Packing halls with one or two carton lines still stack pallets by hand, and the line that needs help changes every few weeks. The buyers are operators who run their own machines and pay for their own repairs. They want a palletizing station with a collaborative arm and a short infeed conveyor. A forklift sets it down at the end of a line, where it fills one pallet on each side while people work nearby.

The hall is indoors, 5 to 40 °C, with cardboard dust, and runs two shifts. Cartons are taped on top and vary from order to order, and nobody should have to change the tool between them. A carton must not fall if power or air fails. The plant's own fitters should be able to change a failed brake or drive electronics without taking the arm apart. About 200 stations a year are planned.

| Need | Target or limit |
|---|---|
| Payload at the tool mounting, gripper included | 30 kg |
| Cartons | 300 × 220 × 150 to 460 × 340 × 310 mm, up to 20 kg |
| Pallets | two, 1,200 × 1,000 × 144 mm, long side along the station |
| Stack height, pallet included | 2,200 mm |
| Rate | 6 cartons a minute |
| Mass with conveyor | at most 550 kg |
| Gate on the way, conveyor carried separately | 2.1 m wide |
| Forks | 150 × 50 mm, spacing adjustable |
| Line height | 760 mm |
| Supply | 230 V, 16 A, single-phase; air at 6 bar, at most 250 l/min |
| Tool mounting | ISO 9409-1-50-4-M6 |
| Safety | EN ISO 10218 |
| Change of a joint's brake or electronics | within 2 h, arm in place |
| Manufacturing cost | at most €28,000 |

# The design

## What the far corner of the pallet asks

The pallets stand 10 mm off a 900 mm wide base. The worst carton is the smallest one in the outer corner. Its centre lies 505 mm along and 1,350 mm across from the arm's axis, a radius of 1,441 mm. The tool hangs 140 mm beside the arm's plane, so the links must span 1,435 mm level.

From wrist axis to gripper face is 354 mm. The wrist therefore works between 648 mm (first layer) and 2,554 mm (top of the stack). Links of 910 and 780 mm give 1,690 mm.

| Choice | Taken | Alternative, and why it loses |
|---|---|---|
| Height | lift of 650 mm; the worst corner needs 1,574 mm of arm | A fixed shoulder at its best height needs 1,722 mm. With the same 116 mm in hand the arm is 1,838 mm long and, stretched level, loads the shoulder with at least 940 × 1,838/1,690 = 1,022 N m, more than its motor's 1,008 |
| Axes | five | Cartons stay level, so a sixth adds nothing. Its 4 kg at the wrist would add 4 × 9.81 × 1.69 = 66 N m |
| Base | T: 900 mm stem, 1,500 mm crossbar | A full 1,500 mm width moves the pallets out by 300 mm: even centred on the arm, they need a radius of 1,710 mm against its 1,696 |
| Base structure | welded tube, 3 mm deck, about 140 kg | 20 mm plate of the same outline weighs 1.81 × 20 × 7.85 = 284 kg and breaks the mass limit |
| Grip | foam pad with a valve in each cell | Side jaws need gaps between cartons on the pallet |

## Standing free, and carried by forks

At its peak the shoulder tips the station with 1,400 N m. The nearest tipping edge is about 600 mm from the centre of mass, so 400 kg resist with 400 × 9.81 × 0.6 = 2,350 N m. That leaves out the side force of a swinging arm on its shoulder, up to 1.9 m above the floor, so standing free isn't shown. Four brackets take M16 anchors against the arm's swing; their load has still to be worked out.

Two crosswise 200 × 100 tubes are both beams and fork pockets, with 192 × 92 mm inside. Forks enter from the side.

## A lift that moves once a layer

About 170 kg hang on the lift, or 1,670 N. A 2.4 N m servo drives a 10 mm lead screw through a 2:1 belt: 2.4 × 2 × 2π/0.010 × 0.9 = 2,710 N. It is rated at 2,500 N and 100 mm/s. Full stroke takes 6.5 s, too slow for every carton, so the lift moves between layers. The controller keeps the arm still meanwhile, since both at full power would draw 3.88 kW from a supply of 3.68.

The load turns the screw with 2.4 N m. If the belt breaks, the motor's brake is lost, so a second brake of 8 N m sits on the screw itself.

Arm and column tilt the carriage with 1,400 + 1,670 × 0.16 = 1,670 N m. Over 160 mm and two rails that is 5.2 kN a block, against a rating of 38.7 kN. Two 100 × 6 uprights see 1,670,000/133,000 = 13 MPa.

## Five joints from three sizes

Each joint has a strain wave gear, frameless motor, spring brake and drive board round a hollow tube.

| Axis | Must hold | Motor × ratio × 0.7 | Brake × ratio |
|---|---|---|---|
| Base | inertia only | 9 × 160 × 0.7 = 1,008 N m | 800 N m |
| Shoulder | 940 N m (estimate; 30 kg alone give 497) | 1,008 N m | 1,440 N m |
| Elbow | 400 N m (estimate) | 4.3 × 160 × 0.7 = 482 N m | 800 N m |
| Wrist pitch | 20 kg, 100 mm off centre: 20 N m | 1.25 × 80 × 0.7 = 70 N m | 120 N m |
| Tool turn | inertia only | 70 N m | 120 N m |

The shoulder's torque also tilts the base's crossed roller bearing. That bears an estimated 1,880 N m at a safety of 3.

One encoder head reads two rings, one on the motor and one on the output. Their difference, with the motor current, shows a collision.

The upper link is a 115 × 4 aluminium tube, bonded over 60 mm and pinned by six screws at each end. At its bored end, 1,400,000/33,200 = 42 MPa before the countersinks, whose notches have yet to be reckoned in for fatigue.

## Holding a carton smaller than the pad

The pad has 40 cells of 32 mm. A centred 300 × 220 carton covers 18: 18 × 804 × 0.06 = 870 N at 0.6 bar, against 196 N of weight. Acetal balls shut the uncovered cells, apart from a 0.5 mm bypass in each. If power fails, the latching air valve stays open and both ejectors keep drawing while the plant's air lasts. If air fails, their non-return valves hold a carton that covers the whole pad. With 22 cells open, though, 22 × 0.196 = 4.3 mm² of bypasses let air into a plenum of 1.7 litres, and the vacuum is gone within seconds.

## Leads that never leave the arm

Power pair, bus cable and 8 mm hose hang in a loop beside the column, rise inside it and run through the hollow joints. Under the arm's foot they end in two keyed plugs and a push-in union, so the arm lifts off whole.

## Pieces and how they are made

At 200 a year, casting dies and press tools don't pay. Laser, saw and sand moulds need little tooling.

| Pieces | Material | Process, and what it asks |
|---|---|---|
| Base, mast, column | S235 | sawn and laser-cut, welded; seats milled afterwards |
| Cabinet, door | DC01 | laser-cut and bent; covers come off singly |
| Six joint housings | A356 | sand-cast round one core; bores turned, branches milled |
| Motor carriers, gear covers, caps | 6061-T6 | turned; stator and bearing seats in one chucking |
| Rotor shafts | 7075-T6 | turned, flats milled |
| Gripper body | 6061-T6 | milled from plate |
| Valve plate | ABS | milled, drilled |
| Conveyor frame | S235 | laser-cut and bent rails on a welded stand |

Gears, motors, brakes, bearings, rails, screw, switchgear, ejectors and rollers are bought.

## Building it, and opening it again

The mast is bolted to the welded base and takes rails, screw and column; the cabinet follows. Joints are filled on the bench, and the arm is wired and tested before it is set on the column.

For repair, a joint's cap comes off with three screws. Board, encoder and brake then come out in that order; in the three larger joints a heat block comes off after the board. The air hose runs through the middle of them all, so it has to be parted and drawn back first. With its brake out, nothing holds the shoulder or the elbow up. Lift motor and belt come out through a hatch behind the cabinet door.

## Check against the brief

| Target | Verdict |
|---|---|
| 30 kg payload | not shown: shoulder 940 of 1,008 N m, by estimate (step 6) |
| Cartons | grip to be tested, with the leakage at tape and open bypasses; missed if air fails: a small carton then falls within seconds |
| Pallets, 2,200 mm | met: 2,446 mm at the worst corner |
| 6 a minute | to be tested |
| 550 kg | met: 455 kg by estimate, 17% under |
| 2.1 m gate | met: 1,875 mm over the anchor brackets, with the arm turned to the side |
| Forks | met: pockets 192 × 92 mm inside, for 150 × 50 |
| Line height | met: rollers at 757 mm, levelled by the feet |
| Electrical supply | rated 3.6 kW; not shown: the 2% in hand rests on an assumed efficiency of 90%, still to be measured (step 4): 3.0 for the arm and 0.24 for the controls make 3.24 kW, or 3.24/0.9 = 3.6 kW, against 230 × 16 = 3.68 kW. The lift's 2.5 × 0.1 = 0.25 on top would make it 3.49/0.9 = 3.88 kW, so it waits for the arm |
| Air | met: 2 × 105 = 210 of 250 l/min |
| Tool mounting | met: threads, pilot and pin fit, and the flange is 63 mm across; at 75 a tool that reaches over its rim wouldn't go on |
| EN ISO 10218 | missed until lift and axes are safely watched (step 2); then to be tested |
| 2 h repair | missed for the brakes of shoulder and elbow until a prop carries the arm (step 3); then to be tested, and doubtful: the air hose threads board and brake |
| €28,000 | not costed, which must be done before release; three joint sizes, sand castings and laser-cut sheet serve it |
| 5 to 40 °C, dust, two shifts | not shown: heat (step 6) and the life of gears and bearings must be worked out, and the gripper's 0.5 mm bypasses tested in dust |

Trade-offs I accept:

- The shoulder has only 7% in hand when stretched; as that is an estimate, it stays open until step 6.
- Two large joints at full torque and speed would draw 6 kW from a 3 kW supply, so the controller shares it out.
- Rotary axes have software limits and no hard stops; with people nearby, that needs step 2 below.
- The cabinet door opens toward one of the pallets, which must be taken away first.
- The gears are built to drawing, so spares depend on one maker, who must confirm their sizes.
- Bonded links are replaced whole, and their joints need a fatigue test.
- The conveyor isn't tied to the base, and its leads end inside the cabinet, so a move means disconnecting them there.

Still to be done, and not yet in the model that follows; all six hold up its release:

1. Put an air tank with a non-return valve ahead of the ejectors. It must last, at 3.5 l of air a second, until the arm has set its carton down. In a power cut that stops the compressor too, the arm can't do so: what holds a small carton then has yet to be found.
2. Let a safety unit that can read the drives watch position, speed and torque of the lift and all five axes, and cut their power at the limits; whether one encoder head a joint is enough for that has to be worked out.
3. Work out and supply a prop that carries the arm while either brake is out. For the shoulder's brake it stands under the upper link: square to it, 0.75 m from the shoulder, it bears up to 940/0.75 = 1,250 N. For the elbow's brake it must stand under the forearm, which would otherwise fall: square to it, 0.6 m from the elbow, it bears up to 400/0.6 = 670 N. It must reach the arm wherever a joint has failed.
4. Measure what the arm draws at full power.
5. Put a push-in union into the hose over each board, under a deeper cap where the room is short; then check that the ejectors still get the 5 bar they need.
6. Work out the shoulder's torque from the weights of the arm's parts, the load on the floor anchors, the life of gears and bearings, and the heat in joints and cabinet at 40 °C. If the motor falls short, it must be a stronger one.

design.py (build123d, millimetres) builds the pieces and their assembly, and ends with product, the parts list, where each made piece names the folder of its shop programs. Its other words: bodies: what moves as one, the first standing still; joins: how the copies of a body hold; joints: a tree, each at 0 in the pose drawn; stops: copies that meet at the end of a range; couples: gears, screws, belts and cables; cables: drawn only; order: each copy with the way it comes from, and how far; show: about six seconds of the product at work; yearly: how many are made in a year; spec: the ratings, loads, sizes and flows of such a product; drives: what moves each axis; tools: tool points with their payload; unit: two parts of one bought reducer or screw. Part 1 of 6:

FILE: design.py
"""Mobile palletizing station: T base, cabinet, lifting column, five-axis cobot, foam gripper and roller conveyor."""
from collections import defaultdict
from math import acos, asin, cos, pi, radians, sin, sqrt, tan
from types import SimpleNamespace as Sizes

from build123d import *


# ---- Metric screws
PITCH = {2: 0.4, 2.5: 0.45, 3: 0.5, 4: 0.7, 5: 0.8, 6: 1, 8: 1.25, 10: 1.5, 12: 1.75, 16: 2}
CORE = {2.5: 2.05, 3: 2.5, 4: 3.3, 5: 4.2, 6: 5, 8: 6.8, 10: 8.5, 12: 10.2, 16: 14}
CLEAR = {2.5: 2.9, 3: 3.4, 4: 4.5, 5: 5.5, 6: 6.6, 8: 9, 10: 11, 12: 13.5, 16: 17.5}
HEAD = {2.5: 4.5, 3: 5.5, 4: 7, 5: 8.5, 6: 10, 8: 13, 10: 16, 12: 18}
SINK = {3: 6.2, 4: 7.8, 5: 9.5, 6: 11, 8: 14.5, 10: 18}  # counterbores
KEY = {2.5: 2, 3: 2.5, 4: 3, 5: 4, 6: 5, 8: 6, 10: 8, 12: 10}
NUT = {6: (10, 5.2), 8: (13, 6.8), 10: (16, 8.4), 12: (18, 10.8), 16: (24, 14.8)}  # across flats, height
WELD_NUT = {5: (13, 5, 15.5), 6: (13, 7, 18.5)}  # ISO 21670: across flats, height, flange
CONE = 2.24  # countersunk head, in thread diameters
KEYWAY = {5: (3, 2.3), 6: (3.5, 2.8)}  # DIN 6885: depth in shaft and hub

# ---- Base
BEAM, BEAM_WALL, FORK_WALL = 100, 3, 4
BASE_L, STEM_W, CROSS_W, CROSS_X = 1800, 900, 1500, 1490
FORK_W, FORK_X = 200, (615, 1155)
DECK_T = 3
DECK_Z = BEAM + DECK_T
ANCHOR_W, ANCHOR_L, ANCHOR_H, ANCHOR_TIP, ANCHOR_T, ANCHOR_Y = 90, 75, 60, 32, 5, 315
ANCHOR_HOLE_AT = 48

# ---- Mast and lift
AXIS_X = 935  # column and base axis
STROKE = 650
PAD_X, PAD_L, PAD_W, PAD_T = 770, 260, 450, 12
MAST_FOOT_T, BELT_WAY_X, BELT_WAY_W = 15, (652, 820), 92
PAD_WAY_L, WELD_WAY_Y, WELD_WAY_W = 180, 130, 60  # the pad's openings: under the belt, and over each rail that it is welded to
MAST_Z = BEAM + PAD_T + MAST_FOOT_T
MAST_BOLTS = [(x, y) for x in (-110, 0, 110) for y in (-208, 208)]
UPRIGHT, UPRIGHT_WALL, UPRIGHT_L, RAIL_Y = 100, 6, 923, 135
BED_L, BED_W, BED_T = 894, 40, 17  # the bar under each rail; its stock stays as a shoulder beside the rail, and it ends where the cutter's nut still clears the foot
GUSSET_T, GUSSET_H, GUSSET_L = 6, 300, 250
RAIL_L, RAIL_W, RAIL_H, RAIL_PITCH, RAIL_HOLES, RAIL_SINK = 920, 28, 26, 80, 12, 12
BLOCK_L, BLOCK_W, BLOCK_H, BLOCK_GRID, BLOCK_Z = 97.4, 60, 45, 40, (181, 341)
COLUMN, COLUMN_WALL, COLUMN_END_T, COLUMN_WAY = 200, 4, 6, (70, 36)  # the end plate keeps the tube square, and is notched for the leads
CARRIAGE_T, CARRIAGE_W, CARRIAGE_H, CARRIAGE_NOTCH = 15, 340, 243, (70, 55)
WELD_STOCK = 3  # on every face that is milled after welding
CARRIAGE_X = AXIS_X - COLUMN / 2 - CARRIAGE_T
RAIL_X = CARRIAGE_X - BLOCK_H  # rail seats, and the ball screw's axis
RAIL_Z = MAST_Z + UPRIGHT_L / 2
UPRIGHT_X = RAIL_X - BED_T - UPRIGHT / 2
BUFFER_D, BUFFER_H = 25, 20
CARRIAGE_Z = MAST_Z + BUFFER_H
COLUMN_Z = CARRIAGE_Z + COLUMN_END_T
LOW_BUFFERS = [(CARRIAGE_X + 8, y) for y in (-60, 60)]
TOP_BUFFERS = [(RAIL_X + 14, y) for y in (-42, 42)]
STEEL_STOPS = [(CARRIAGE_X + 8, y) for y in (-90, 90)]  # met when the lower buffers have given 1.6
BELT_PITCH, BELT_TEETH, BELT_W, MOTOR_TEETH, SCREW_TEETH, BELT_CENTRES = 5, 75, 15, 24, 48, 95.6  # HTD 5M
MOTOR_X = RAIL_X - BELT_CENTRES
PULLEY_L, PULLEY_HUB, PULLEY_Z, MOTOR_HUB, SCREW_HUB = 32, 12, 160, 32, 40
SHAFT_END_Z, KEY_Z, KEY_L, END_WASHER, END_THREAD = 129, 144, 20, (25, 3), 16  # each pulley is keyed, and drawn against its shoulder by an end washer
MOTOR_SQUARE, MOTOR_L, MOTOR_PILOT, MOTOR_PCD, MOTOR_SHAFT, MOTOR_SHAFT_L = 80, 160, 70, 90, 19, 35
MOTOR_Z = SHAFT_END_Z + MOTOR_SHAFT_L
DRIVE_W, DRIVE_BOLT_Y = 152, 65  # of motor slide and bearing stand
SLIDE_H, SLIDE_TUNNEL, SLIDE_BOLT_X, PULLEY_WAY, PILOT_SUNK = MOTOR_Z - MAST_Z, (76, 25), 22, 48, 3.5
SLIDE_TRAVEL, JACK_Y, JACK_Z, JACK_L, JACK_THREAD = (-2, 6), 51, 13, 35, 20  # forward to tension the belt, back to free it; two jack screws push on the stand
STAND_X, STAND_H, STAND_TUNNEL, STAND_BOLT_X, STAND_PLAY = (-34, 38), 90, (92, 60), (-20, 24), 4  # x from the screw's axis
SUPPORT_Z = BEAM + PAD_T + STAND_H
SUPPORT_SQUARE, SUPPORT_BODY, SUPPORT_PCD, SUPPORT_T, SUPPORT_SPIGOT, SUPPORT_SUNK, FLOATING_T = 68, 57, 70, 22, 30, 10, 11  # FK20 and FF20
SCREW_D, SCREW_LEAD, SCREW_JOURNAL, JOURNAL_L, SCREW_END = 25, 10, 20, 62, 17
SCREW_Z = PULLEY_Z + JOURNAL_L
BALL_NUT_D, BALL_NUT_L, BALL_NUT_FLANGE, BALL_NUT_T, BALL_NUT_PCD = 40, 85, 62, 12, 51
BRACKET_Z, BRACKET_H, BRACKET_W, BRACKET_BACK, BRACKET_SUNK = 246, 58, 110, 48, 15
BRACKET_BOLTS = [(y, z) for y in (-42, 42) for z in (14, 44)]
HEAD_T, HEAD_X, HEAD_SEAT, HEAD_SEAT_X, HEAD_SUNK = 12, (670, 813), (84, 72, 7), 6, 2  # the seat: length, width, corner radius
HEAD_Z = BRACKET_Z + BRACKET_H + STROKE + BUFFER_H
FLOATING_Z = HEAD_Z + HEAD_T - HEAD_SUNK
SCREW_THREAD_L = FLOATING_Z - SCREW_Z
LIFT_BRAKE_D, LIFT_BRAKE_H, LIFT_BRAKE_PCD, LIFT_BRAKE_ANGLES, LIFT_BRAKE_BORE, BRAKE_PLATE_T = 103, 42.8, 90, (30, 150, 270), 19, 13  # on the screw's upper end
LIFT_BRAKE_Z = FLOATING_Z + FLOATING_T + BRAKE_PLATE_T
BRAKE_KEY_Z, BRAKE_KEY_L = LIFT_BRAKE_Z + 10, 14
LIMIT_X, LIMIT_Z, LIMIT_SPAN = 736, (BRACKET_Z + 25, BRACKET_Z + BRACKET_H + STROKE - 10), 14  # past a sensor, the lift only creeps
FLANGE_L, FLANGE_W, FLANGE_T, FLANGE_Z = 330, 320, 12, 1060
PLATE_L, PLATE_W, PLATE_T, PLATE_BOLTS = 290, 270, 20, (244, 224)
PLATE_Z = FLANGE_Z + FLANGE_T
FOOT_Z = PLATE_Z + PLATE_T
RIBBON = {"plus": (-9.8, 5.5), "minus": (-4.1, 5.5), "bus": (1.4, 5), "air": (8.2, 8)}  # the arm's leads side by side: offset, diameter
# beyond the elbow: offset, diameter, and place in a wrist's cable tube
WRIST_LEADS = {"plus": (-9, 3, (0, -5.3)), "minus": (-5.5, 3, (2.5, -2)), "bus": (-1.5, 4, (4, 2.5)), "air": (4.5, 6, (-2, 3.5))}
LOOP_X, LOOP_Z, LOOP_BOTTOM, CLAMP_Z, CLAMP_SPAN, CLAMP_AXIS = 965, 960, 112, (900, 200), 40, 14  # their hanging loop and its two clamps
LOOP_BAR_X, LOOP_BAR_H = (680, 1000), 60
SLACK = [(-70, 400), (70, 540), (-70, 680), (0, 790)]  # y and z of the leads' bends in the column: enough to hold the arm above it and pull the plugs
LOOP_Y = RAIL_Y + UPRIGHT / 2 + GUSSET_T + CLAMP_AXIS, COLUMN / 2 - COLUMN_WALL - CLAMP_AXIS

# ---- Cabinet
SHEET, SHEET_R = 1.5, 2
FRONT_X, CORNER, CONSOLE_X, SEAM_X, REAR_X, CABINET_Y, ROOF_Z, SEAM = 26, 45, 630, 890, 1172, 255, 1056, 1
SLOPE, SLOPE_Z = 40, 786
EAVES_Z = ROOF_Z - SHEET
RIDGE_X = FRONT_X + (EAVES_Z - SLOPE_Z) / tan(radians(SLOPE))
INNER_Y = CABINET_Y - SHEET
REAR_R, COLUMN_GAP = 8, 3
FLOOR_T, FLOOR_RIM, FLOOR_BOLTS = 3, 85, [(x, y) for x in (130, 490) for y in (-195, 195)]
COVER_LIP, LIP_SCREW_Y, LIP_SCREWS_Z, ROOF_LIP_SCREWS = 20, 243.5, (140, 900), [(y, 1042) for y in (-150, 150)]  # from inside the console
STRIP_W, STRIP_T, STRIP_LIP, STRIP_BOLT_Y, TAB_W = 40, 3, 25, 239, 30  # the post behind each seam
SEAM_SCREWS_X, SEAM_SCREWS_Z, TAB_X = (SEAM_X - STRIP_W / 4, SEAM_X + STRIP_W / 4), (128, 930), 1080
DOOR_X, DOOR_Z, DOOR_KNEE_Z, DOOR_GAP, DOOR_T = (98, 578), (152, 1000), 787, 3, 2
FRAME_LAP, GASKET_T, GASKET_GAP, GASKET_AT = 15, 3, 2, (6, 11)  # the shut door squeezes the foam by a third
DOOR_Y = INNER_Y + GASKET_GAP + DOOR_T  # the door's outer face
RIB_X, RIB_Z, RIB_W, RIB_H = 250, (200, 820), 40, 20
VENT, VENT_H, VENT_CUT, VENT_X, VENT_Z, FAN, FAN_T, FAN_GRID, GUARD_T = 150, 14, 125, 428, (282, 790), 119, 38, 105, 1.6
HINGE_W, HINGE_H, HINGE_T, HINGE_Z, HINGE_HOLE_X, HINGE_HOLE_Z = 80, 62, 7, (308, 838), 28, 18
HINGE_Y = DOOR_Y + HINGE_T
LATCH_X, LATCH_Z, LATCH_W, LATCH_H, LATCH_RISE = 160, 445, 38, 90, 12
SCREEN_W, SCREEN_H, SCREEN_T, SCREEN_AT, SCREEN_RIM = 360, 300, 7, 243, 14  # 15 inch panel computer
SCREEN_BOLTS, GLASS, GLASS_GAP = (SCREEN_W - SCREEN_RIM, SCREEN_H - 80), (304, 228), 1.2
BUTTON_AT, BUTTON_PITCH, PANEL_THREAD, PANEL_HOLE = 45, 70, 22, 22.3  # IEC 60947-5-1 panel holes
DOME_D, DOME_X, DOME_Y = 68, 480, 150
ISOLATOR_Z, ISOLATOR_W, ISOLATOR_GRID = 535, 76, 48
SOCKET_Z, SOCKET_THREAD = 246, 28
AIR_PORT_X, AIR_PORT_Z, AIR_THREAD, AIR_PORT_L = 85, (172, 217), 14, (20, 9)
GLAND_X, GLAND_Z, GLAND_THREAD = 580, (180, 215), 12  # for the conveyor's leads, in the far wall
WINDOW_Y, WINDOW_Z, WINDOW_W, WINDOW_H = 190, (520, LOOP_Z), 80, 90  # cable ways in the bulkhead
HATCH_W, HATCH_H, HATCH_Z, HATCH_LAP, HATCH_BOLTS = 160, 290, 270, 15, (190, 240)  # lift motor and belt come out through it
BACKPLATE_X, BACKPLATE_Z, BACKPLATE_Y, BACKPLATE_T = (120, 560), (170, 770), 223, 4
BACKPLATE_POSTS = [(x, z) for x in (135, 545) for z in (185, 755)]
DIN_X, DIN_L, DIN_Z, DIN_SCREWS = 335, 425, 680, (-190, 0, 190)  # EN 60715 rail, 35 x 7.5
LUG = 12
# on the backplate: x, z, width, height, depth
CONTROLLER, LIFT_DRIVE, SHUNT, FILTER = (235, 510, 190, 130, 60), (375, 495, 55, 170, 150), (452, 495, 60, 165, 30), (527, 510, 50, 110, 45)
ARM_SUPPLY, AIR_VALVE, REGULATOR = (399, 290, 278, 178, 64), (215, 285, 30, 90, 45), (160, 285, 45, 130, 50)
# on the rail: x, width, height, depth
BREAKER, CONTROL_SUPPLY, SAFETY_UNIT = (143, 36, 85, 70), (189, 50, 125, 113), (251, 68, 100, 115)
BRAKE_RELAY, DRIVE_RELAY = ((x, 22.5, 100, 115) for x in (297, 320))
ROLLER_FUSE, LOGIC_FUSE = ((x, 8, 70, 55) for x in (335.7, 344))
ARM_BREAKER, TERMINALS = (359, 18, 85, 70), (503, 84, 60, 45)
CONTACTORS = [(x, 45, 77, 85) for x in (392, 438)]

# ---- Arm
SHOULDER_Z, UPPER_L, FORE_L = 1257, 910, 780
UPPER_RISE, FORE_FALL = 47.5, 40.5  # from the horizontal, as it stands
UPPER_Y, FORE_Y, TOOL_Y = -205, -22, -140
FOOT_SQUARE, FOOT_T, FOOT_R, FOOT_BOLTS, FOOT_H, FOOT_NECK = 210, 12, 17, 176, 32, 180
UPPER_D, FORE_D, TUBE_WALL, BOND_L, BOND_GAP = 115, 95, 4, 60, 0.2
BOND_WALL, BOND_ROOT_R, BOND_TIP = 3.5, 2.5, 3  # the tubes' bored ends; a spigot's fillet, and its wall at the tip
FITTING_BORE, FITTING_HUB, COLLAR_ROOT, ROOT_L = 70, (142, 6), 10, 8  # a spigot's thick root: its bore and hub at the shoulder, its wall in a collar, its length
BOND_SCREW, BOND_ANGLES = (4, 8), (30, 90, 150)  # six screws pin each bonded tube end
FITTING_T, FITTING_PCD, FITTING_SCREWS, BACK_COVER_T, BACK_COVER_SCREWS = 12, 162, 12, 5, 6
HUB = 2  # by which an output flange holds two links apart
FLUTE_W, FLUTE_DEPTH, FLUTE_PITCH, COVER_FLUTE_L = 4, 3, 9, 150  # between the cooling ribs, on the side that looks away from the branch
PORT_FLAT, PORT_X, PORT_W, PORT_H, PORT_D, PORT_SPAN = 88, 105, 90, 19, 8, 50  # the covered cable port on the foot
LINK_PLATE_D, LINK_PLATE_T, LINK_POST_L, LINK_PCD, FOOT_AIR_AT = 116, 2, 60, 104, (-20, -12)  # the arm's connectors hang under its foot, and pass the arm plate's cable way
# A connector's place; its panel thread, pitch and length; its collar's diameter and height; its plug's thread, diameter and length
POWER_LINK = Sizes(at=(22, 0), thread=SOCKET_THREAD, pitch=1.5, behind=20, collar=(38, 18), nose=30, plug=(36, 65))
BUS_LINK = Sizes(at=(-12, 24), thread=18, pitch=0.75, behind=12, collar=(22, 10), nose=16, plug=(19, 50))
TOOL_LINK = Sizes(at=(-7.5, 0), thread=8, pitch=1, behind=7, collar=(10, 8), nose=8, plug=(10, 26))


def joint_size(**sizes):
    """The stack of a joint along its axis, from the reducer's seat (0) toward the cap."""
    s = Sizes(**sizes)
    s.foot = -s.flange_t - 2
    s.teeth1 = s.foot + s.cup
    s.teeth0 = s.teeth1 - s.teeth
    s.cover = s.teeth1 + (COVER_REGISTER if s.unit else 0)
    s.nose0 = s.front - s.nose_l
    s.stack0 = s.back + 3 + s.overhang
    s.stack1 = s.stack0 + s.stack
    s.wall0 = s.stack1 + s.overhang + 1.5
    s.wall1 = s.wall0 + BEARING_W + 2
    s.rear = s.wall1 - BEARING_LIP - WAVE_H - BEARING_W
    s.tie_z = s.wall1 - s.tie_sunk if s.unit else s.seat
    s.brake1 = s.wall1 + s.brake_t
    s.shaft1 = s.brake1 + 4
    s.board = s.wall1 + s.standoff
    return s


BEARING_W, BEARING_LIP, WAVE_H, ENCODER_T, BOARD_T, PILOT_H, PRESS = 7, 1.5, 2, 3, 1.6, 2.5, 0.02
RETAINER_T, ROTOR_OVER, COVER_REGISTER, RACE_SPIGOT, HEAD_WAY = 2, 1, 2, 4, 14
TUBE_FLOAT, RING_STEP = 0.5, 0.6  # the cable tube slides so far each way in its bearing, so that no thrust reaches the encoder ring on its own shoulder
DOWEL_PLAY, DOWEL_SLOT = 0.03, 2  # a dowel's slot is so much wider, and so much longer, than the dowel
FLAT_PLAY = 0.15  # wave generator and brake disc are centred by their bores, and have so much room across the shaft's flats
BRAKE_ANGLES, CAP_ANGLES, DOWEL_ANGLE, SENSOR_ANGLE = (30, 150, 270), (60, 180, 300), 270, 255
LEAD_H, THIN_LEAD, SOCKET_PITCH, TIE_Y, TIE_PEG, TERMINAL_HOLE = 4.5, 1.5, 10.5, -3, 4.8, {3: 3.2, 4: 4.3}  # on the drive boards
HEAT_BLOCK, HEAT_BLOCK_Y, HEAT_BLOCK_FOOT, HEAT_BLOCK_T, HEAT_SCREWS_X, GAP_PAD_T = (94, 15), 38.5, 9, 10, (-15, 15), 0.5
# motor end of the three large joints and of the two wrist joints
# The board's terminals toward the cable tube and toward the branch are (x, y, screw): plus has the larger screw, which the minus lug doesn't go over. The bus has a keyed, latching plug
# The front bearing's retainer is (diameter, bolt circle, screws, their length)
BIG_MOTOR = dict(kit="Large", stator_d=115, gap_d=87, rotor_bore=72, overhang=6.5, slots=24, poles=28, carrier_d=133, post_pcd=124, tie_m=4, journal=50, bearing_d=65, nose_d=49, flats=46, nose_l=14,
                 shaft_bore=36, tube_d=32, tube_end=30, tube_bore=26, tube_bearing=(42, 7), brake_d=96, brake_t=17, brake_pcd=88, brake_m=4, ring_seat=45, ring_d=58, lead_r=51, lead_hole=8.5, lead_d=5,
                 standoff=28, posts=(0, 215, 305), board_d=134, board_hole=40, board_flat=58, board_side=58.5, phase_x=(-26, 0, 26), phase_y=52, phase_m=4, tie_x=24, drop_r=70.8, boss=84, retainer=(84, 75, 6, 8),
                 inward={"plus": (50, -17, 5), "minus": (50, -3.5, 4), "fused": (41, -29.5, 3), "bus": (48, 11.5, 0)}, outward={"plus": (-36, -17, 5), "minus": (-36, -3.5, 4), "bus": (-37, 11.5, 0)})
SMALL_MOTOR = dict(kit="Small", stator_d=70, gap_d=51, rotor_bore=40, overhang=5, slots=18, poles=20, carrier_d=82, post_pcd=76, tie_m=3, journal=30, bearing_d=42, nose_d=29, flats=27, nose_l=10,
                   shaft_bore=20.5, tube_d=19, tube_end=17, tube_bore=15, tube_bearing=(23, 4), brake_d=57, brake_t=13, brake_pcd=51, brake_m=2.5, ring_seat=26, ring_d=34, lead_r=30, lead_hole=5.8, lead_d=2.6,
                   standoff=25, posts=(0, 135, 225), board_d=85, board_hole=22, board_flat=32, board_side=35, phase_x=(-14, 0, 14), phase_y=29.5, phase_m=3, tie_x=17, drop_r=45.2, boss=48, retainer=(60, 52, 4, 6),
                   inward={"plus": (29, -16.4, 4), "minus": (29, -4.7, 3), "bus": (29, 8, 0)}, outward={"plus": (-22, -16.4, 4), "minus": (-22, -4.7, 3), "bus": (-22, 6.5, 0)})
# reducer, barrel and cap of each size
# The gears are the catalogue's full-length cup sets 50, 40 and 25: 64, 53 and 37 over all, with toothed rings of 170 x 22, 135 x 17 and 85 x 10 (body_d x teeth).
# Their maker builds the two smaller ones into a flanged unit to this drawing, since no stock flange enters these barrels. The largest comes with its cup on the crossed roller bearing;
# its toothed ring goes in from the cap's side, and is screwed through a land of the housing to that bearing
LARGE = joint_size(name="Large", ratio=160, unit=False, cup=63, teeth=22, flex_d=127, flex_boss=80, body_d=170, register=134, front=49, back=50,
                   flange_d=176, flange_t=14, flange_pcd=150, flange_n=16, flange_m=8, flange_l=55, roller=10, track=-24, out=36, out_d=146, out_pcd=90, out_n=12, out_m=10, out_l=25, pilot=64, dowel=(6, 14),
                   stack=55, tie_pcd=150, tie_angles=(45, 135, 225, 315), tie_l=35, barrel=196, wall=8, seat=75, rim_d=172, rim=16, cap_h=14, cap_pcd=181, cap_m=4, cap_l=16, flutes=8, **BIG_MOTOR)
MEDIUM = joint_size(name="Medium", ratio=160, unit=True, cup=51, teeth=17, flex_d=102, flex_boss=64, body_d=135, register=135, race_d=133, front=40, back=43,
                    flange_d=154, flange_t=12, flange_pcd=145, flange_n=12, flange_m=5, flange_l=20, roller=6, track=-23, out=32, out_d=104, out_pcd=80, out_n=12, out_m=8, out_l=25, pilot=56, dowel=(6, 14),
                    stack=25, tie_pcd=124, tie_angles=(15, 105, 195, 285), tie_l=60, tie_sunk=2.5, barrel=164, wall=7, seat=68, rim_d=140, rim=16, cap_h=12, cap_pcd=151, cap_m=4, cap_l=16, flutes=6, **BIG_MOTOR)
SMALL = joint_size(name="Small", ratio=80, unit=True, cup=34, teeth=10, flex_d=64, flex_boss=40, body_d=85, register=85, race_d=82, front=27, back=30,
                   flange_d=98, flange_t=8, flange_pcd=92, flange_n=12, flange_m=3, flange_l=16, roller=5, track=-17, out=24, out_d=62, out_pcd=44, out_n=8, out_m=5, out_l=16, pilot=30, dowel=(4, 10),
                   stack=18, tie_pcd=76, tie_angles=(15, 105, 195, 285), tie_l=50, tie_sunk=0, barrel=110, wall=6, seat=13, rim_d=90, rim=12, cap_h=10, cap_pcd=99, cap_m=3, cap_l=12, flutes=0, **SMALL_MOTOR)
RACE_STEPS, RACE_THREAD, TIE_THREAD = ((174, -14), (170, -29.5)), 10, 8  # the large bearing's outer ring steps down for band and seam ring: diameter, from z
PRY_D, PRY_DEPTH = 12, 1.5  # two notches under each cap take a screwdriver
CAP_T, CAP_R, CAP_SPIGOT, CORD, GROOVE_Z = 2.5, 3, 6, 2, (-4.3, -1.7)
# housings: the barrel runs along z from mouth to end, and its branch stands toward -x at branch_z
BASE_HOUSING = Sizes(size=LARGE, brake="Medium", blend=4, mouth=0, end=201, neck=FOOT_NECK, branch_z=97, branch_d=176, reach=110, pocket=140, window=None, socket=(160, 24), radial=(8, 20, range(42, 139, 16)), flute_l=147)
SHOULDER_HOUSING = Sizes(size=LARGE, blend=1.5, mouth=-35, end=166, branch_z=57, branch_d=176, reach=106, behind=100, pocket=146, window=(56, 80))
ELBOW_HOUSING = Sizes(size=MEDIUM, blend=3, mouth=-31, end=148, branch_z=63, branch_d=134, reach=86, pocket=102, window=(60, 78), spigot=(122, 28), radial=(5, 12, (22.5, 67.5, 112.5, 157.5)), flute_l=45)
FOREARM_HOUSING = Sizes(size=MEDIUM, blend=3, mouth=3, end=153, floor=13, pad=(13, 116), branch_z=88, branch_d=114, reach=86, pocket=84, window=(64, 88), spigot=(102, 28), radial=(5, 12, (22.5, 67.5, 112.5, 157.5)), flute_l=45)
PITCH_HOUSING = Sizes(size=SMALL, blend=2, mouth=-23, end=107, branch_z=30, branch_d=100, reach=62, pocket=72, window=(40, 42), spigot=(FORE_D - 2 * BOND_WALL - BOND_GAP, 40), radial=(4, 10, (30, 90, 150)))
TURN_HOUSING = Sizes(size=SMALL, blend=2, mouth=0, end=107, branch_z=53, branch_d=96, reach=62, pocket=72, window=None, socket=(86, 11), radial=(4, 12, (45, 90, 135)))
COLLAR_L, COLLAR_FLARE, LEAD_IN = 30, 16, 0.5
SHOULDER_FLANGE_GRIP, WRIST_FLANGE_GRIP = 10.5, 7.5
TOOL_FLANGE_D, TOOL_FLANGE_T, TOOL_STEP_D, TOOL_STEP_T, TOOL_PCD, TOOL_PILOT, TOOL_DOWEL = 63, 20, 96, 9, 50, 31.5, 6  # ISO 9409-1-50-4-M6
TOOL_PILOT_L, TOOL_WEB_T, TOOL_WAY, TOOL_AIR_X, TOOL_AIR_THREAD, TOOL_AIR_L = 6, 5, 26, 4.4, 10, (12, 14)  # the web inside the pilot carries the gripper's socket and air coupling
UNION_D, UNION_L, UNION_AT = 14, 40, 70  # the hose steps down to 6 mm just before the wrist

# ---- Gripper
STEM_D, STEM_BORE, STEM_FLANGE_T, STEM_PCD, STEM_WAY_L, BUSH_D = 38, 14, 10, 28, 50, 16
ADAPTER_L, ADAPTER_W, ADAPTER_T, ADAPTER_BOLTS = 130, 90, 6, (104, 64)
HOOD_L, HOOD_W, HOOD_H, HOOD_WALL, HOOD_CAP_T, HOOD_BOLTS = 300, 150, 42, 8, 5, (192, 116)
PAD_LENGTH, PAD_WIDTH, TRAY_T, TRAY_SKIN, TRAY_RIM, TRAY_POST = 400, 280, 24, 4, 20, 18
PLENUM_R, SEAL_AT, SEAL_CORD, SEAL_GROOVE = 9, 15.5, 3, (4, 2.1)  # a soft cord runs round the plenum, inside the screws
INSERT = (5, 10)  # brass threads in the valve plate
SEAT_T, VALVE_PLATE_T, FOAM_T = 1, 12, 25
VALVE_GRID, VALVE_BALL, VALVE_ROOM, VALVE_SEAT, VALVE_INLET, VALVE_INLET_AT, FOAM_HOLE = (48, 50, 8, 5), 8, 8.6, 4.5, 3, 2.6, 32
BYPASS, BYPASS_AT = 0.5, 3.5  # empties a shut cell once a carton covers it
TRAY_BOLTS = [(x, 0) for x in (-192, 192)] + [(0, y) for y in (-132, 132)]
TRAY_CORNERS = (384, 264)
EJECTOR_L, EJECTOR_W, EJECTOR_H, EJECTOR_AT, EJECTOR_BOLTS = 100, 30, 26, (82, 28), 112
EJECTOR_PORT_Z, TEE_D, TEE_H, HOSE_LOOP = 15, 16, 21, (-80, 45, 24)  # the loop lets the gripper down far enough to uncouple it
CARTON = (460, 340, 310)

# ---- Conveyor
CONVEYOR_X, CONVEYOR_L, CONVEYOR_Y = 1790, 1060, -150
CHANNEL_H, CHANNEL_W, CHANNEL_T, CHANNEL_Z = 100, 40, 3, 646
CHAIN_PITCH, CHAIN_ROLLER, CHAIN_INSIDE, CHAIN_PLATE, CHAIN_SPAN = 9.525, 6.35, 5.72, (8.2, 2), 9  # ISO 606 06B-1; nine pitches from roller to roller
SPROCKET_TEETH, SPROCKET_D, SPROCKET_T, SPROCKET_HUB, SPROCKET_ROWS, SPROCKET_L = 16, 52.8, 5.3, 36, (-224, -207), 36
ROLLER_D, ROLLER_Z, ROLLER_PITCH, ROLLERS, AXLE, DRIVEN_ROLLER = 60, 727, CHAIN_SPAN * CHAIN_PITCH, 12, 12, 6
EYE_X, EYE_THREAD, EYE_L = 20, 12, (20, 35)  # the carton sensor looks up from the stop's foot
LEG, LEG_WALL, LEG_X, LEG_Y, LEG_Z, LEG_PLUG_T = 40, 2, (2005, 2672), 258, 83, 16
LEG_PLATE_L, LEG_PLATE_T, LEG_PLATE_BOLTS = 170, 6, 130
BRACE_H, BRACE_W, BRACE_Z = 60, 30, 230
STOP_TOP, STOP_T, STOP_LIP, STOP_FOOT, STOP_BOLT_X = 822, 4, 22, 55, 32
LEVELLER_D, LEVELLER_ANCHOR = 105, (11, 38)
WEB_Y = LEG_Y - LEG / 2

# ---- Where the axes lie
UPPER_WAY = Vector(cos(radians(UPPER_RISE)), 0, sin(radians(UPPER_RISE)))
FORE_WAY = Vector(cos(radians(FORE_FALL)), 0, -sin(radians(FORE_FALL)))
SHOULDER = Vector(AXIS_X, 0, SHOULDER_Z)
ELBOW = SHOULDER + UPPER_WAY * UPPER_L
WRIST = ELBOW + FORE_WAY * FORE_L
TOOL_FACE_Z = WRIST.Z - TURN_HOUSING.branch_z - SMALL.out - TOOL_FLANGE_T
FOAM_Z = ROLLER_Z + ROLLER_D / 2 + CARTON[2]
TRAY_Z = FOAM_Z + FOAM_T + VALVE_PLATE_T + SEAT_T
ADAPTER_Z = TRAY_Z + TRAY_T + HOOD_H
STEM_L = TOOL_FACE_Z - ADAPTER_Z - ADAPTER_T
UPPER_TUBE_L = UPPER_L - SHOULDER_HOUSING.reach - FITTING_T - ELBOW_HOUSING.reach - COLLAR_L - COLLAR_FLARE
FORE_TUBE_L = FORE_L - FOREARM_HOUSING.reach - COLLAR_L - COLLAR_FLARE - PITCH_HOUSING.reach


# ======== Features and standard parts

UP, DOWN = (Align.CENTER, Align.CENTER, Align.MIN), (Align.CENTER, Align.CENTER, Align.MAX)
X, Y, Z = Vector(1, 0, 0), Vector(0, 1, 0), Vector(0, 0, 1)
OVER = Rot(180, 0, 0)


def frame(origin, z, x):
    return Location(Plane(origin, x_dir=x, z_dir=z))


def circle(d, angles, z=0, turn=Location()):
    """Places on a bolt circle; angles may be a count."""
    angles = [360 * k / angles for k in range(angles)] if isinstance(angles, int) else angles
    return [Pos(d / 2 * cos(radians(a)), d / 2 * sin(radians(a)), z) * turn for a in angles]


def grid(across, z=0, turn=Location()):
    """Places at the four corners of a rectangle."""
    return [Pos(x * across[0] / 2, y * across[1] / 2, z) * turn for x in (-1, 1) for y in (-1, 1)]


def radial(d, z, angles):
    """Places round a cylinder, looking outward, at these angles to both sides of +x."""
    return [frame((d / 2 * cos(radians(a)), d / 2 * sin(radians(a)), z), (cos(radians(a)), sin(radians(a)), 0), Z) for b in angles for a in (b, -b)]


def outline(points, plane=Plane.XY):
    """A closed sketch. A third number at a corner is its chamfer, or its radius if negative."""
    with BuildSketch() as sketch:
        Polygon(*[p[:2] for p in points], align=None)
        for u, v, size in [p for p in points if len(p) > 2 and p[2]]:
            corner = sketch.vertices().sort_by_distance((u, v, 0))[0]
            chamfer(corner, size) if size > 0 else fillet(corner, -size)
    face = sketch.sketch.face()
    return plane * (face if face.normal_at().Z > 0 else -face)


def section(*points):
    """The half section of a round piece, as (diameter, z) with chamfers and radii as in an outline."""
    return outline([(p[0] / 2, *p[1:]) for p in points], Plane.XZ)


def folded(path, t, r, plane=Plane.XY):
    """The section of bent sheet: path is one face, the metal lies to its left, and r is the inside radius."""
    ways = [(Vector(b) - Vector(a)).normalized() for a, b in zip(path, path[1:])]
    near, far = [], []
    for point, before, after in zip(path, ways[:1] + ways, ways + ways[-1:]):
        left = Z.cross(before + after) / (1 + before.dot(after))
        turn = round(before.cross(after).Z, 6)
        near.append((*point, turn and -(r + t * (turn > 0))))
        far.append((point[0] + t * left.X, point[1] + t * left.Y, turn and -(r + t * (turn < 0))))
    return outline(near + far[::-1], plane)


def drill(d, depth, places):
    with Locations(*places):
        Cylinder(d / 2, depth, align=DOWN, mode=Mode.SUBTRACT)


def tap(m, depth, places, blind=True):
    drill(m, depth, places)
    if blind:
        drill(CORE[m], depth + 2 * PITCH[m], places)


def counterbore(m, sunk, depth, places):
    drill(SINK[m], sunk, places)
    drill(CLEAR[m], depth, places)


def countersink(m, depth, places):
    drill(CLEAR[m], depth, places)
    with Locations(*places):
        Cone(m / 2, CONE * m / 2, (CONE - 1) * m / 2, align=DOWN, mode=Mode.SUBTRACT)
        Cylinder(CONE * m / 2, 1, align=UP, mode=Mode.SUBTRACT)


def lead_in(d, place):
    with Locations(place):
        Cone(d / 2 - 1, d / 2 + LEAD_IN, 1 + LEAD_IN, align=DOWN, mode=Mode.SUBTRACT)


def block(x, y, z, mode=Mode.ADD):
    """A box between two values on each axis."""
    with Locations((min(x), min(y), min(z))):
        Box(*(abs(b - a) for a, b in (x, y, z)), align=Align.MIN, mode=mode)


def disc(d, z0, z1, mode=Mode.ADD):
    with Locations((0, 0, z0)):
        Cylinder(d / 2, z1 - z0, align=UP, mode=mode)


def hexagon(across, z):
    with BuildSketch(Plane.XY.offset(z)) as sketch:
        RegularPolygon(across / 2, 6, major_radius=False)
    return sketch.sketch


def rounded(length, width, r, z=0):
    with BuildSketch(Plane.XY.offset(z)) as sketch:
        RectangleRounded(length, width, r)
    return sketch.sketch


def double_flat(d, flats, z):
    with BuildSketch(Plane.XY.offset(z)) as sketch:
        Circle(d / 2)
        Rectangle(flats, d + 2, mode=Mode.INTERSECT)
    return sketch.sketch


def box_tube(w, h, wall, length, mitres=(0, 0)):
    """Rectangular tube along x, w wide and h high; a mitre of 45 makes its +y side longer at the start, shorter at the end."""
    with BuildPart() as tube:
        with BuildSketch(Plane.YZ.offset(-w)):
            RectangleRounded(w, h, 2 * wall)
            RectangleRounded(w - 2 * wall, h - 2 * wall, wall, mode=Mode.SUBTRACT)
        extrude(amount=length + 2 * w)
        for x, mitre, keep in zip((0, length), mitres, (Keep.TOP, Keep.BOTTOM)):
            split(bisect_by=Plane((x, 0, 0), z_dir=(cos(radians(mitre)), sin(radians(mitre)), 0)), keep=keep)
    return tube.part


def make_screw(standard, m, length):
    """ISO 4762 cap head, ISO 7380 button head or ISO 10642 countersunk head."""
    tip = min(0.12 * m, 0.6)
    head, top = {"ISO4762": ([(m, 0), (HEAD[m], 0), (HEAD[m], m, 0.1 * m)], m),
                 "ISO7380": ([(m, 0), (1.9 * m, 0), (1.9 * m, 0.1 * m), (1.5 * m, 0.36 * m), (0.8 * m, 0.55 * m)], 0.55 * m),
                 "ISO10642": ([(m, -(CONE - 1) * m / 2), (CONE * m, 0)], 0)}[standard]
    with BuildPart() as screw:
        revolve(section((0, -length), (m, -length, tip), *head, (0, top)), Axis.Z)
        extrude(hexagon(KEY[m] if standard == "ISO4762" else 0.62 * m, top), -0.4 * m, mode=Mode.SUBTRACT)
    return screw.part


def make_nut(m):
    with BuildPart() as nut:
        extrude(hexagon(NUT[m][0], 0), NUT[m][1])
        Hole(m / 2)
    return nut.part


def weld_nut(m):
    across, height, flange = WELD_NUT[m]
    with BuildPart() as nut:
        extrude(hexagon(across, 0), height)
        disc(flange, 0, 1)
        Hole(m / 2)
    return nut.part


def make_weld_nut_m5():
    return weld_nut(5)


def make_weld_nut_m6():
    return weld_nut(6)


def dowel(d, length):
    with BuildPart() as pin:
        revolve(section((0, 0), (d, 0, 0.6), (d, length, 0.6), (0, length)), Axis.Z)
    return pin.part


def dowel_slot(d, depth, place):
    """Cut below the place, and long along its x."""
    with BuildSketch(Plane(place)) as sketch:
        SlotOverall(d + DOWEL_SLOT, d + DOWEL_PLAY)
    extrude(sketch.sketch, -depth, mode=Mode.SUBTRACT)


def key_seat(d, width, length, z):
    """The outline of a keyway in a shaft along z, on its floor; it opens toward +x."""
    with BuildSketch(Plane((d / 2 - KEYWAY[width][0], 0, z), x_dir=Z, z_dir=X)) as sketch:
        SlotOverall(length, width)
    return sketch.sketch


def keyed_bore(d, width):
    Hole(d / 2)
    block((0, d / 2 + KEYWAY[width][1]), (-width / 2, width / 2), (-100, 100), Mode.SUBTRACT)


def parallel_key(d, width, length):
    with BuildPart() as key:
        extrude(key_seat(d, width, length, 0), width)
    return key.part


def washer(bore, d, t):
    with BuildPart() as ring:
        disc(d, 0, t)
        Hole(bore / 2)
    return ring.part


def bearing_ring(bore, outer, width, inner):
    """One ring of a ball bearing on z = 0; the inner one carries the balls' track."""
    pitch, ball = (bore + outer) / 2, min((outer - bore) / 4, width / 2)
    with BuildPart() as ring:
        small, large = (bore, pitch - 0.4 * ball) if inner else (pitch + 0.4 * ball, outer)
        revolve(section((small, 0, 0.3), (large, 0, 0.3), (large, width, 0.3), (small, width, 0.3)), Axis.Z)
        with Locations((0, 0, width / 2)):
            Torus(pitch / 2, ball / 2 + (0 if inner else 0.05), mode=Mode.ADD if inner else Mode.SUBTRACT)
    return ring.part


# ======== Base

RAIL_ENDS = (BEAM / 2, FORK_X[0] - FORK_W / 2), (FORK_X[0] + FORK_W / 2, FORK_X[1] - FORK_W / 2), (FORK_X[1] + FORK_W / 2, BASE_L - BEAM)
BASE_TUBES = {  # width, wall, length on the centre line, mitres
    "front beam": (BEAM, BEAM_WALL, STEM_W - BEAM, (45, -45)),
    "front rail": (BEAM, BEAM_WALL, RAIL_ENDS[0][1] - RAIL_ENDS[0][0], (45, 0)),
    "middle rail": (BEAM, BEAM_WALL, RAIL_ENDS[1][1] - RAIL_ENDS[1][0], (0, 0)),
    "rear rail": (BEAM, BEAM_WALL, RAIL_ENDS[2][1] - RAIL_ENDS[2][0], (0, 0)),
    "fork sleeve": (FORK_W, FORK_WALL, STEM_W, (0, 0)),
    "rear beam": (BEAM, BEAM_WALL, CROSS_W, (0, 0)),
    "wing beam": (BEAM, BEAM_WALL, (CROSS_W - STEM_W - BEAM) / 2, (45, 0)),
    "wing end": (BEAM, BEAM_WALL, BASE_L - CROSS_X - 1.5 * BEAM, (45, 0))}


def base_tube(name):
    width, wall, length, mitres = BASE_TUBES[name]
    return box_tube(width, BEAM, wall, length, mitres)


def make_front_beam():
    return base_tube("front beam")


def make_front_rail():
    return base_tube("front rail")


def make_middle_rail():
    return base_tube("middle rail")


def make_rear_rail():
    return base_tube("rear rail")


def make_fork_sleeve():
    return base_tube("fork sleeve")


def make_rear_beam():
    return base_tube("rear beam")


def make_wing_beam():
    return base_tube("wing beam")


def make_wing_end():
    return base_tube("wing end")


DECK_NUTS = {6: FLOOR_BOLTS, 5: [(x, y) for y in (-STRIP_BOLT_Y, STRIP_BOLT_Y) for x in SEAM_SCREWS_X]}


def make_deck():
    half = [(0, STEM_W / 2, -3), (CROSS_X, STEM_W / 2, -3), (CROSS_X, CROSS_W / 2, -3), (BASE_L, CROSS_W / 2, -3)]
    with BuildPart() as deck:
        extrude(outline(half + [(x, -y, r) for x, y, r in half[::-1]]), DECK_T)
        extrude(Pos(PAD_X, 0) * rounded(PAD_L + 2, PAD_W + 2, 3), DECK_T, mode=Mode.SUBTRACT)  # for the mast pad
        for m, places in DECK_NUTS.items():
            drill(CLEAR[m], DECK_T, [Pos(x, y, DECK_T) for x, y in places])
    return deck.part


def make_anchor_bracket():
    """Stands out from the base along +x; takes an M16 floor anchor."""
    w, knee = ANCHOR_W / 2, 12
    with BuildPart() as bracket:
        extrude(folded([(-w, ANCHOR_H), (-w, 0), (w, 0), (w, ANCHOR_H)], ANCHOR_T, ANCHOR_T, Plane.YZ), ANCHOR_L)
        extrude(outline([(knee, ANCHOR_H), (ANCHOR_L, ANCHOR_TIP), (ANCHOR_L, ANCHOR_H)], Plane.XZ), w, both=True, mode=Mode.SUBTRACT)
        drill(CLEAR[16], ANCHOR_T, [Pos(ANCHOR_HOLE_AT, 0, ANCHOR_T)])
    return bracket.part


def make_mast_pad():
    """Its milled face carries the mast and the ball screw's stand, and so keeps the screw parallel to the rails."""
    with BuildPart() as pad:
        extrude(rounded(PAD_L, PAD_W, 6), PAD_T)
        for y, width in ((0, BELT_WAY_W), (-WELD_WAY_Y, WELD_WAY_W), (WELD_WAY_Y, WELD_WAY_W)):
            extrude(Pos(0, y) * rounded(PAD_WAY_L, width, 20), PAD_T, mode=Mode.SUBTRACT)
        tap(10, PAD_T, [Pos(x, y, PAD_T) for x, y in MAST_BOLTS], blind=False)
        tap(8, PAD_T, [Pos(RAIL_X + x - PAD_X, y, PAD_T) for x, y in STAND_BOLTS], blind=False)
    return pad.part


# ======== Mast and lift

RAIL_SCREWS = [(k - (RAIL_HOLES - 1) / 2) * RAIL_PITCH for k in range(RAIL_HOLES)]
BLOCK_SCREWS = [(y + u, z + v) for y in (-RAIL_Y, RAIL_Y) for z in BLOCK_Z for u in (-BLOCK_GRID / 2, BLOCK_GRID / 2) for v in (-BLOCK_GRID / 2, BLOCK_GRID / 2)]
DIAGONALS = (45, 135, 225, 315)
STAND_BOLTS = [(x, y) for x in STAND_BOLT_X for y in (-DRIVE_BOLT_Y, DRIVE_BOLT_Y)]
SLIDE_BOLTS = [(x, y) for x in (-SLIDE_BOLT_X, SLIDE_BOLT_X) for y in (-DRIVE_BOLT_Y, DRIVE_BOLT_Y)]


def make_mast_foot():
    with BuildPart() as foot:
        extrude(rounded(PAD_L, PAD_W, 6), MAST_FOOT_T)
        extrude(Pos(sum(BELT_WAY_X) / 2 - PAD_X, 0) * rounded(BELT_WAY_X[1] - BELT_WAY_X[0], BELT_WAY_W, 20), MAST_FOOT_T, mode=Mode.SUBTRACT)  # the belt slips off below its pulleys
        drill(CLEAR[10], MAST_FOOT_T, [Pos(x, y, MAST_FOOT_T) for x, y in MAST_BOLTS])
        window = rounded(STAND_X[1] - STAND_X[0] + 2 * STAND_PLAY, DRIVE_W + 2 * STAND_PLAY, 2 * STAND_PLAY)
        extrude(Pos(RAIL_X + sum(STAND_X) / 2 - PAD_X, 0) * window, MAST_FOOT_T, mode=Mode.SUBTRACT)  # the stand goes through to the pad
        tap(8, MAST_FOOT_T, [Pos(MOTOR_X + x - PAD_X, y, MAST_FOOT_T) for x, y in SLIDE_BOLTS], blind=False)
        tap(10, MAST_FOOT_T, [Pos(x - PAD_X, y, MAST_FOOT_T) for x, y in STEEL_STOPS], blind=False)
        tap(6, MAST_FOOT_T, [Pos(x - PAD_X, y, MAST_FOOT_T) for x, y in LOW_BUFFERS], blind=False)
    return foot.part


def limit_holes():
    """In both side walls of an upright, which lies along x with the rail's side up."""
    return [frame((z - MAST_Z + u, side * UPRIGHT / 2, LIMIT_X - UPRIGHT_X), Y * side, X) for z in LIMIT_Z for u in (-LIMIT_SPAN, LIMIT_SPAN) for side in (-1, 1)]


def make_upright():
    with BuildPart() as upright:
        add(box_tube(UPRIGHT, UPRIGHT, UPRIGHT_WALL, UPRIGHT_L))
        tap(4, UPRIGHT_WALL + 1, limit_holes(), blind=False)
    return upright.part


def make_rail_bed():
    """The rail lies on z = 0. The near rail is pressed against its shoulder, and the far one is set parallel from the carriage."""
    with BuildPart() as bed:
        block((-BED_L / 2, BED_L / 2), (-BED_W / 2, BED_W / 2), (-BED_T, WELD_STOCK))
        block((-BED_L, BED_L), (-BED_W, RAIL_W / 2), (0, WELD_STOCK), Mode.SUBTRACT)
        tap(8, 13, [Pos(x, 0) for x in RAIL_SCREWS])
    return bed.part


def make_gusset():
    x0, x1 = UPRIGHT_X - 30 - PAD_X, UPRIGHT_X + 30 - PAD_X
    with BuildPart() as gusset:
        extrude(outline([(-GUSSET_L / 2, 0), (GUSSET_L / 2, 0), (GUSSET_L / 2, 20, -5), (x1, GUSSET_H, -5), (x0, GUSSET_H, -5), (-GUSSET_L / 2, 20, -5)]), GUSSET_T)
    return gusset.part

def make_head_plate():
    gap = 2 * RAIL_Y - UPRIGHT
    with BuildPart() as head:  # open toward the front, where the ball screw goes in
        extrude(Pos(sum(HEAD_X) / 2 - RAIL_X, 0) * rounded(HEAD_X[1] - HEAD_X[0], gap, 3), HEAD_T)
        with BuildSketch():
            SlotCenterPoint((-50, 0), (0, 0), SCREW_D + 5)
        extrude(amount=HEAD_T, mode=Mode.SUBTRACT)
        extrude(Pos(HEAD_SEAT_X, 0) * rounded(*HEAD_SEAT, HEAD_T), -HEAD_SUNK, mode=Mode.SUBTRACT)  # milled parallel to the mast's underside, well clear of the uprights
        drill(CLEAR[6] + 1, HEAD_T, circle(SUPPORT_PCD, DIAGONALS, HEAD_T))  # the bearing finds its place with the nut run up to it
        tap(6, HEAD_T, [Pos(x - RAIL_X, y, HEAD_T) for x, y in TOP_BUFFERS], blind=False)
    return head.part


def make_bearing_stand():
    """Bridges the screw's pulley; the screw's axis is its z."""
    with BuildPart() as stand:
        block(STAND_X, (-DRIVE_W / 2, DRIVE_W / 2), (0, STAND_H))
        block(STAND_X, (-STAND_TUNNEL[0] / 2, STAND_TUNNEL[0] / 2), (0, STAND_TUNNEL[1]), Mode.SUBTRACT)
        drill(SUPPORT_BODY + 0.05, STAND_H, [Pos(0, 0, STAND_H)])
        lead_in(SUPPORT_BODY + 0.05, Pos(0, 0, STAND_H))
        tap(6, 16, circle(SUPPORT_PCD, DIAGONALS, STAND_H))
        drill(CLEAR[8], STAND_H, [Pos(x, y, STAND_H) for x, y in STAND_BOLTS])
    return stand.part


SLOT_L, SLOTS = SLIDE_TRAVEL[1] - SLIDE_TRAVEL[0], [(x - sum(SLIDE_TRAVEL) / 2, y) for x, y in SLIDE_BOLTS]


def jack_holes(side):
    return [frame((side * MOTOR_SQUARE / 2, y, JACK_Z), X * side, Z) for y in (-JACK_Y, JACK_Y)]


def make_motor_slide():
    with BuildPart() as slide:
        block((-MOTOR_SQUARE / 2, MOTOR_SQUARE / 2), (-DRIVE_W / 2, DRIVE_W / 2), (0, SLIDE_H))
        block((-MOTOR_SQUARE, MOTOR_SQUARE), (-SLIDE_TUNNEL[0] / 2, SLIDE_TUNNEL[0] / 2), (0, SLIDE_TUNNEL[1]), Mode.SUBTRACT)
        drill(MOTOR_PILOT + 0.05, PILOT_SUNK, [Pos(0, 0, SLIDE_H)])
        lead_in(MOTOR_PILOT + 0.05, Pos(0, 0, SLIDE_H))
        drill(PULLEY_WAY, SLIDE_H, [Pos(0, 0, SLIDE_H)])
        tap(6, SLIDE_H - SLIDE_TUNNEL[1], circle(MOTOR_PCD, DIAGONALS, SLIDE_H), blind=False)
        with BuildSketch():
            with Locations(*SLOTS):
                SlotCenterToCenter(SLOT_L, CLEAR[8])
        extrude(amount=SLIDE_H, mode=Mode.SUBTRACT)
        tap(8, JACK_THREAD, jack_holes(1), blind=False)
        drill(CLEAR[8], MOTOR_SQUARE - JACK_THREAD, jack_holes(-1))  # for the key
    return slide.part


def make_jack_screw():
    with BuildPart() as screw:
        revolve(section((0, -JACK_L), (8, -JACK_L, 1.2), (8, 0), (0, 0)), Axis.Z)
        extrude(hexagon(4, 0), -5, mode=Mode.SUBTRACT)
    return screw.part


def make_slide_washer():
    return washer(8.4, 16, 1.6)


def make_bearing_washer():
    return washer(6.4, 12, 1.6)


def make_brake_plate():
    """Sits on the upper bearing's spigot, and is the brake's counter face. The bearing's screws end in blind holes, so the friction track is unbroken."""
    with BuildPart() as plate:
        revolve(section((SUPPORT_BODY + 0.05, 0, 0.5), (LIFT_BRAKE_D, 0, 0.5), (LIFT_BRAKE_D, BRAKE_PLATE_T, 0.5), (SUPPORT_BODY + 0.05, BRAKE_PLATE_T, 0.5)), Axis.Z)
        tap(6, 9, circle(SUPPORT_PCD, DIAGONALS, 0, OVER))
        tap(5, BRAKE_PLATE_T, circle(LIFT_BRAKE_PCD, LIFT_BRAKE_ANGLES, BRAKE_PLATE_T), blind=False)
    return plate.part


def make_lift_brake():
    """Magnet, springs and armature, on three sleeves round the friction disc."""
    with BuildPart() as brake:
        revolve(section((32, 7.4), (LIFT_BRAKE_D, 7.4), (LIFT_BRAKE_D, LIFT_BRAKE_H, 1), (32, LIFT_BRAKE_H)), Axis.Z)
        with Locations(*circle(LIFT_BRAKE_PCD, LIFT_BRAKE_ANGLES)):
            disc(10, 0, 8)
        drill(CLEAR[5], LIFT_BRAKE_H, circle(LIFT_BRAKE_PCD, LIFT_BRAKE_ANGLES, LIFT_BRAKE_H))
    return brake.part


def make_lift_brake_disc():
    with BuildPart() as friction:
        disc(30, -0.5, 19.5)
        disc(77, 0.2, 7.2)
        keyed_bore(LIFT_BRAKE_BORE, 6)
    return friction.part


def make_brake_key():
    return parallel_key(LIFT_BRAKE_BORE, 6, BRAKE_KEY_L)


def make_nut_bracket():
    with BuildPart() as bracket:
        block((-BRACKET_BACK, BLOCK_H), (-BRACKET_W / 2, BRACKET_W / 2), (0, BRACKET_H))
        drill(BALL_NUT_D + 0.05, BRACKET_H, [Pos(0, 0, BRACKET_H)])
        tap(6, 15, circle(BALL_NUT_PCD, DIAGONALS, 0, OVER))
        counterbore(8, BRACKET_SUNK, BRACKET_BACK + BLOCK_H, [frame((-BRACKET_BACK, y, z), -X, Z) for y, z in BRACKET_BOLTS])
    return bracket.part


def make_carriage_plate():
    """Lies flat: x across the mast, y up."""
    with BuildPart() as plate:
        extrude(Pos(0, CARRIAGE_H / 2) * rounded(CARRIAGE_W, CARRIAGE_H, 6), CARRIAGE_T)
        extrude(Pos(0, CARRIAGE_H) * rounded(CARRIAGE_NOTCH[0], 2 * CARRIAGE_NOTCH[1], 10), CARRIAGE_T, mode=Mode.SUBTRACT)  # passes the brake
        drill(CLEAR[8], CARRIAGE_T, [Pos(y, z - CARRIAGE_Z, CARRIAGE_T) for y, z in BLOCK_SCREWS])
        tap(8, CARRIAGE_T, [Pos(y, BRACKET_Z + z - CARRIAGE_Z, CARRIAGE_T) for y, z in BRACKET_BOLTS], blind=False)
    return plate.part


def make_column():
    with BuildPart() as column:
        add(box_tube(COLUMN, COLUMN, COLUMN_WALL, FLANGE_Z - COLUMN_Z))
        drill(CLEAR[4], COLUMN_WALL, [frame((CLAMP_Z[1] - COLUMN_Z, -COLUMN / 2, LOOP_X - AXIS_X), -Y, Z) * p for p in clamp_holes()])
    return column.part


def make_column_end():
    """Welded all round under the column, and to the carriage plate: it leads the base axis's torque into all four walls."""
    with BuildPart() as plate:
        extrude(rounded(COLUMN, COLUMN, 2 * COLUMN_WALL), COLUMN_END_T)
        extrude(Pos(LOOP_X - AXIS_X, COLUMN / 2) * rounded(COLUMN_WAY[0], 2 * COLUMN_WAY[1], 8), COLUMN_END_T, mode=Mode.SUBTRACT)
    return plate.part


def clamp_holes(z=0):
    return [Pos(side * CLAMP_SPAN / 2, 0, z) for side in (-1, 1)]


def make_loop_bar():
    """Carries the fixed clamp of the cable loop; x = 0 lies under the clamp."""
    with BuildPart() as bar:
        extrude(Pos(sum(LOOP_BAR_X) / 2 - LOOP_X, 0) * rounded(LOOP_BAR_X[1] - LOOP_BAR_X[0], LOOP_BAR_H, 6), GUSSET_T)
        drill(CLEAR[4], GUSSET_T, clamp_holes(GUSSET_T))
    return bar.part


def make_cable_clamp():
    with BuildPart() as clamp:
        extrude(rounded(CLAMP_SPAN + 12, 20, 3), CLAMP_AXIS + 10)
        for offset, d in RIBBON.values():
            drill(d, 20, [frame((-offset, 10, CLAMP_AXIS), Y, X)])
        drill(4, 13, [p * OVER for p in clamp_holes()])
    return clamp.part


def make_column_flange():
    with BuildPart() as flange:
        extrude(rounded(FLANGE_L, FLANGE_W, 5), FLANGE_T)
        drill(150, FLANGE_T, [Pos(0, 0, FLANGE_T)])  # cable way
        tap(10, FLANGE_T, grid(PLATE_BOLTS, FLANGE_T), blind=False)
    return flange.part


FOOT_DOWELS, DOWEL, FOOT_DOWEL_DEPTH = [Pos(x, 0) for x in (-75, 75)], 8, 10  # the foot has a hole for the first and a slot for the second


def make_arm_plate():
    with BuildPart() as plate:
        extrude(rounded(PLATE_L, PLATE_W, 10), PLATE_T)
        drill(120, PLATE_T, [Pos(0, 0, PLATE_T)])  # cable way
        drill(CLEAR[10], PLATE_T, grid(PLATE_BOLTS, PLATE_T))
        tap(12, PLATE_T, grid((FOOT_BOLTS, FOOT_BOLTS), PLATE_T), blind=False)
        drill(DOWEL - PRESS, 12, [p * Pos(0, 0, PLATE_T) for p in FOOT_DOWELS])
    return plate.part


def make_dowel():
    return dowel(DOWEL, 20)


RAIL_SHAPE = [(RAIL_W / 2, 0), (RAIL_W / 2, 9), (10.3, 13), (10.3, 16), (RAIL_W / 2, 20), (RAIL_W / 2, 24), (12, RAIL_H)]


def make_lift_rail():
    with BuildPart() as rail:
        extrude(outline(RAIL_SHAPE + [(-y, z) for y, z in RAIL_SHAPE[::-1]], Plane.YZ), RAIL_L / 2, both=True)
        counterbore(8, RAIL_SINK, RAIL_H, [Pos(x, 0, RAIL_H) for x in RAIL_SCREWS])
    return rail.part


def make_lift_block():
    track = [(y + 0.05, z + 0.05 * (z == RAIL_H)) for y, z in RAIL_SHAPE]
    with BuildPart() as carriage:
        block((-35, 35), (-BLOCK_W / 2, BLOCK_W / 2), (6, BLOCK_H))
        block((-BLOCK_L / 2, BLOCK_L / 2), (1 - BLOCK_W / 2, BLOCK_W / 2 - 1), (6, BLOCK_H - 2))  # end caps
        extrude(outline(track + [(-y, z) for y, z in track[::-1]], Plane.YZ), BLOCK_L, both=True, mode=Mode.SUBTRACT)
        drill(8, 12, grid((BLOCK_GRID, BLOCK_GRID), BLOCK_H))
    return carriage.part


def make_ball_screw():
    low, hub = SHAFT_END_Z - SCREW_Z, LIFT_BRAKE_Z - 0.5 - SCREW_Z
    with BuildPart() as screw:
        revolve(section((0, low), (SCREW_END, low, 0.5), (SCREW_END, -JOURNAL_L), (SCREW_JOURNAL, -JOURNAL_L, 0.3), (SCREW_JOURNAL, 0), (SCREW_D, 0, 0.5), (SCREW_D, SCREW_THREAD_L, 0.5),
                        (SCREW_JOURNAL, SCREW_THREAD_L), (SCREW_JOURNAL, hub), (LIFT_BRAKE_BORE, hub), (LIFT_BRAKE_BORE, hub + 21.5, 0.5), (0, hub + 21.5)), Axis.Z)
        extrude(key_seat(SCREW_END, 5, KEY_L, KEY_Z - SCREW_Z), 5, mode=Mode.SUBTRACT)
        extrude(key_seat(LIFT_BRAKE_BORE, 6, BRAKE_KEY_L, BRAKE_KEY_Z - SCREW_Z), 6, mode=Mode.SUBTRACT)
        drill(6, END_THREAD, [Pos(0, 0, low) * OVER])
    return screw.part


def make_ball_nut():
    with BuildPart() as nut:
        extrude(double_flat(BALL_NUT_FLANGE, 48, 0), -BALL_NUT_T)
        disc(BALL_NUT_D, 0, BALL_NUT_L - BALL_NUT_T)
        Hole(SCREW_D / 2)
        drill(CLEAR[6], BALL_NUT_T, circle(BALL_NUT_PCD, DIAGONALS))
    return nut.part


def make_fixed_support():
    """FK20: a pair of angular contact bearings in a square flange, whose underside is z = 0."""
    low, top = -SUPPORT_SPIGOT, SUPPORT_T
    with BuildPart() as support:
        extrude(rounded(SUPPORT_SQUARE, SUPPORT_SQUARE, 6), top)
        disc(SUPPORT_BODY, low, 0)
        revolve(section((0, low), (30.2, low), (30.2, -19.05), (40.2, -19.05), (40.2, 9.05), (30.2, 9.05), (30.2, top), (0, top)), Axis.Z, mode=Mode.SUBTRACT)
        counterbore(6, SUPPORT_SUNK, top, circle(SUPPORT_PCD, DIAGONALS, top))
    return support.part
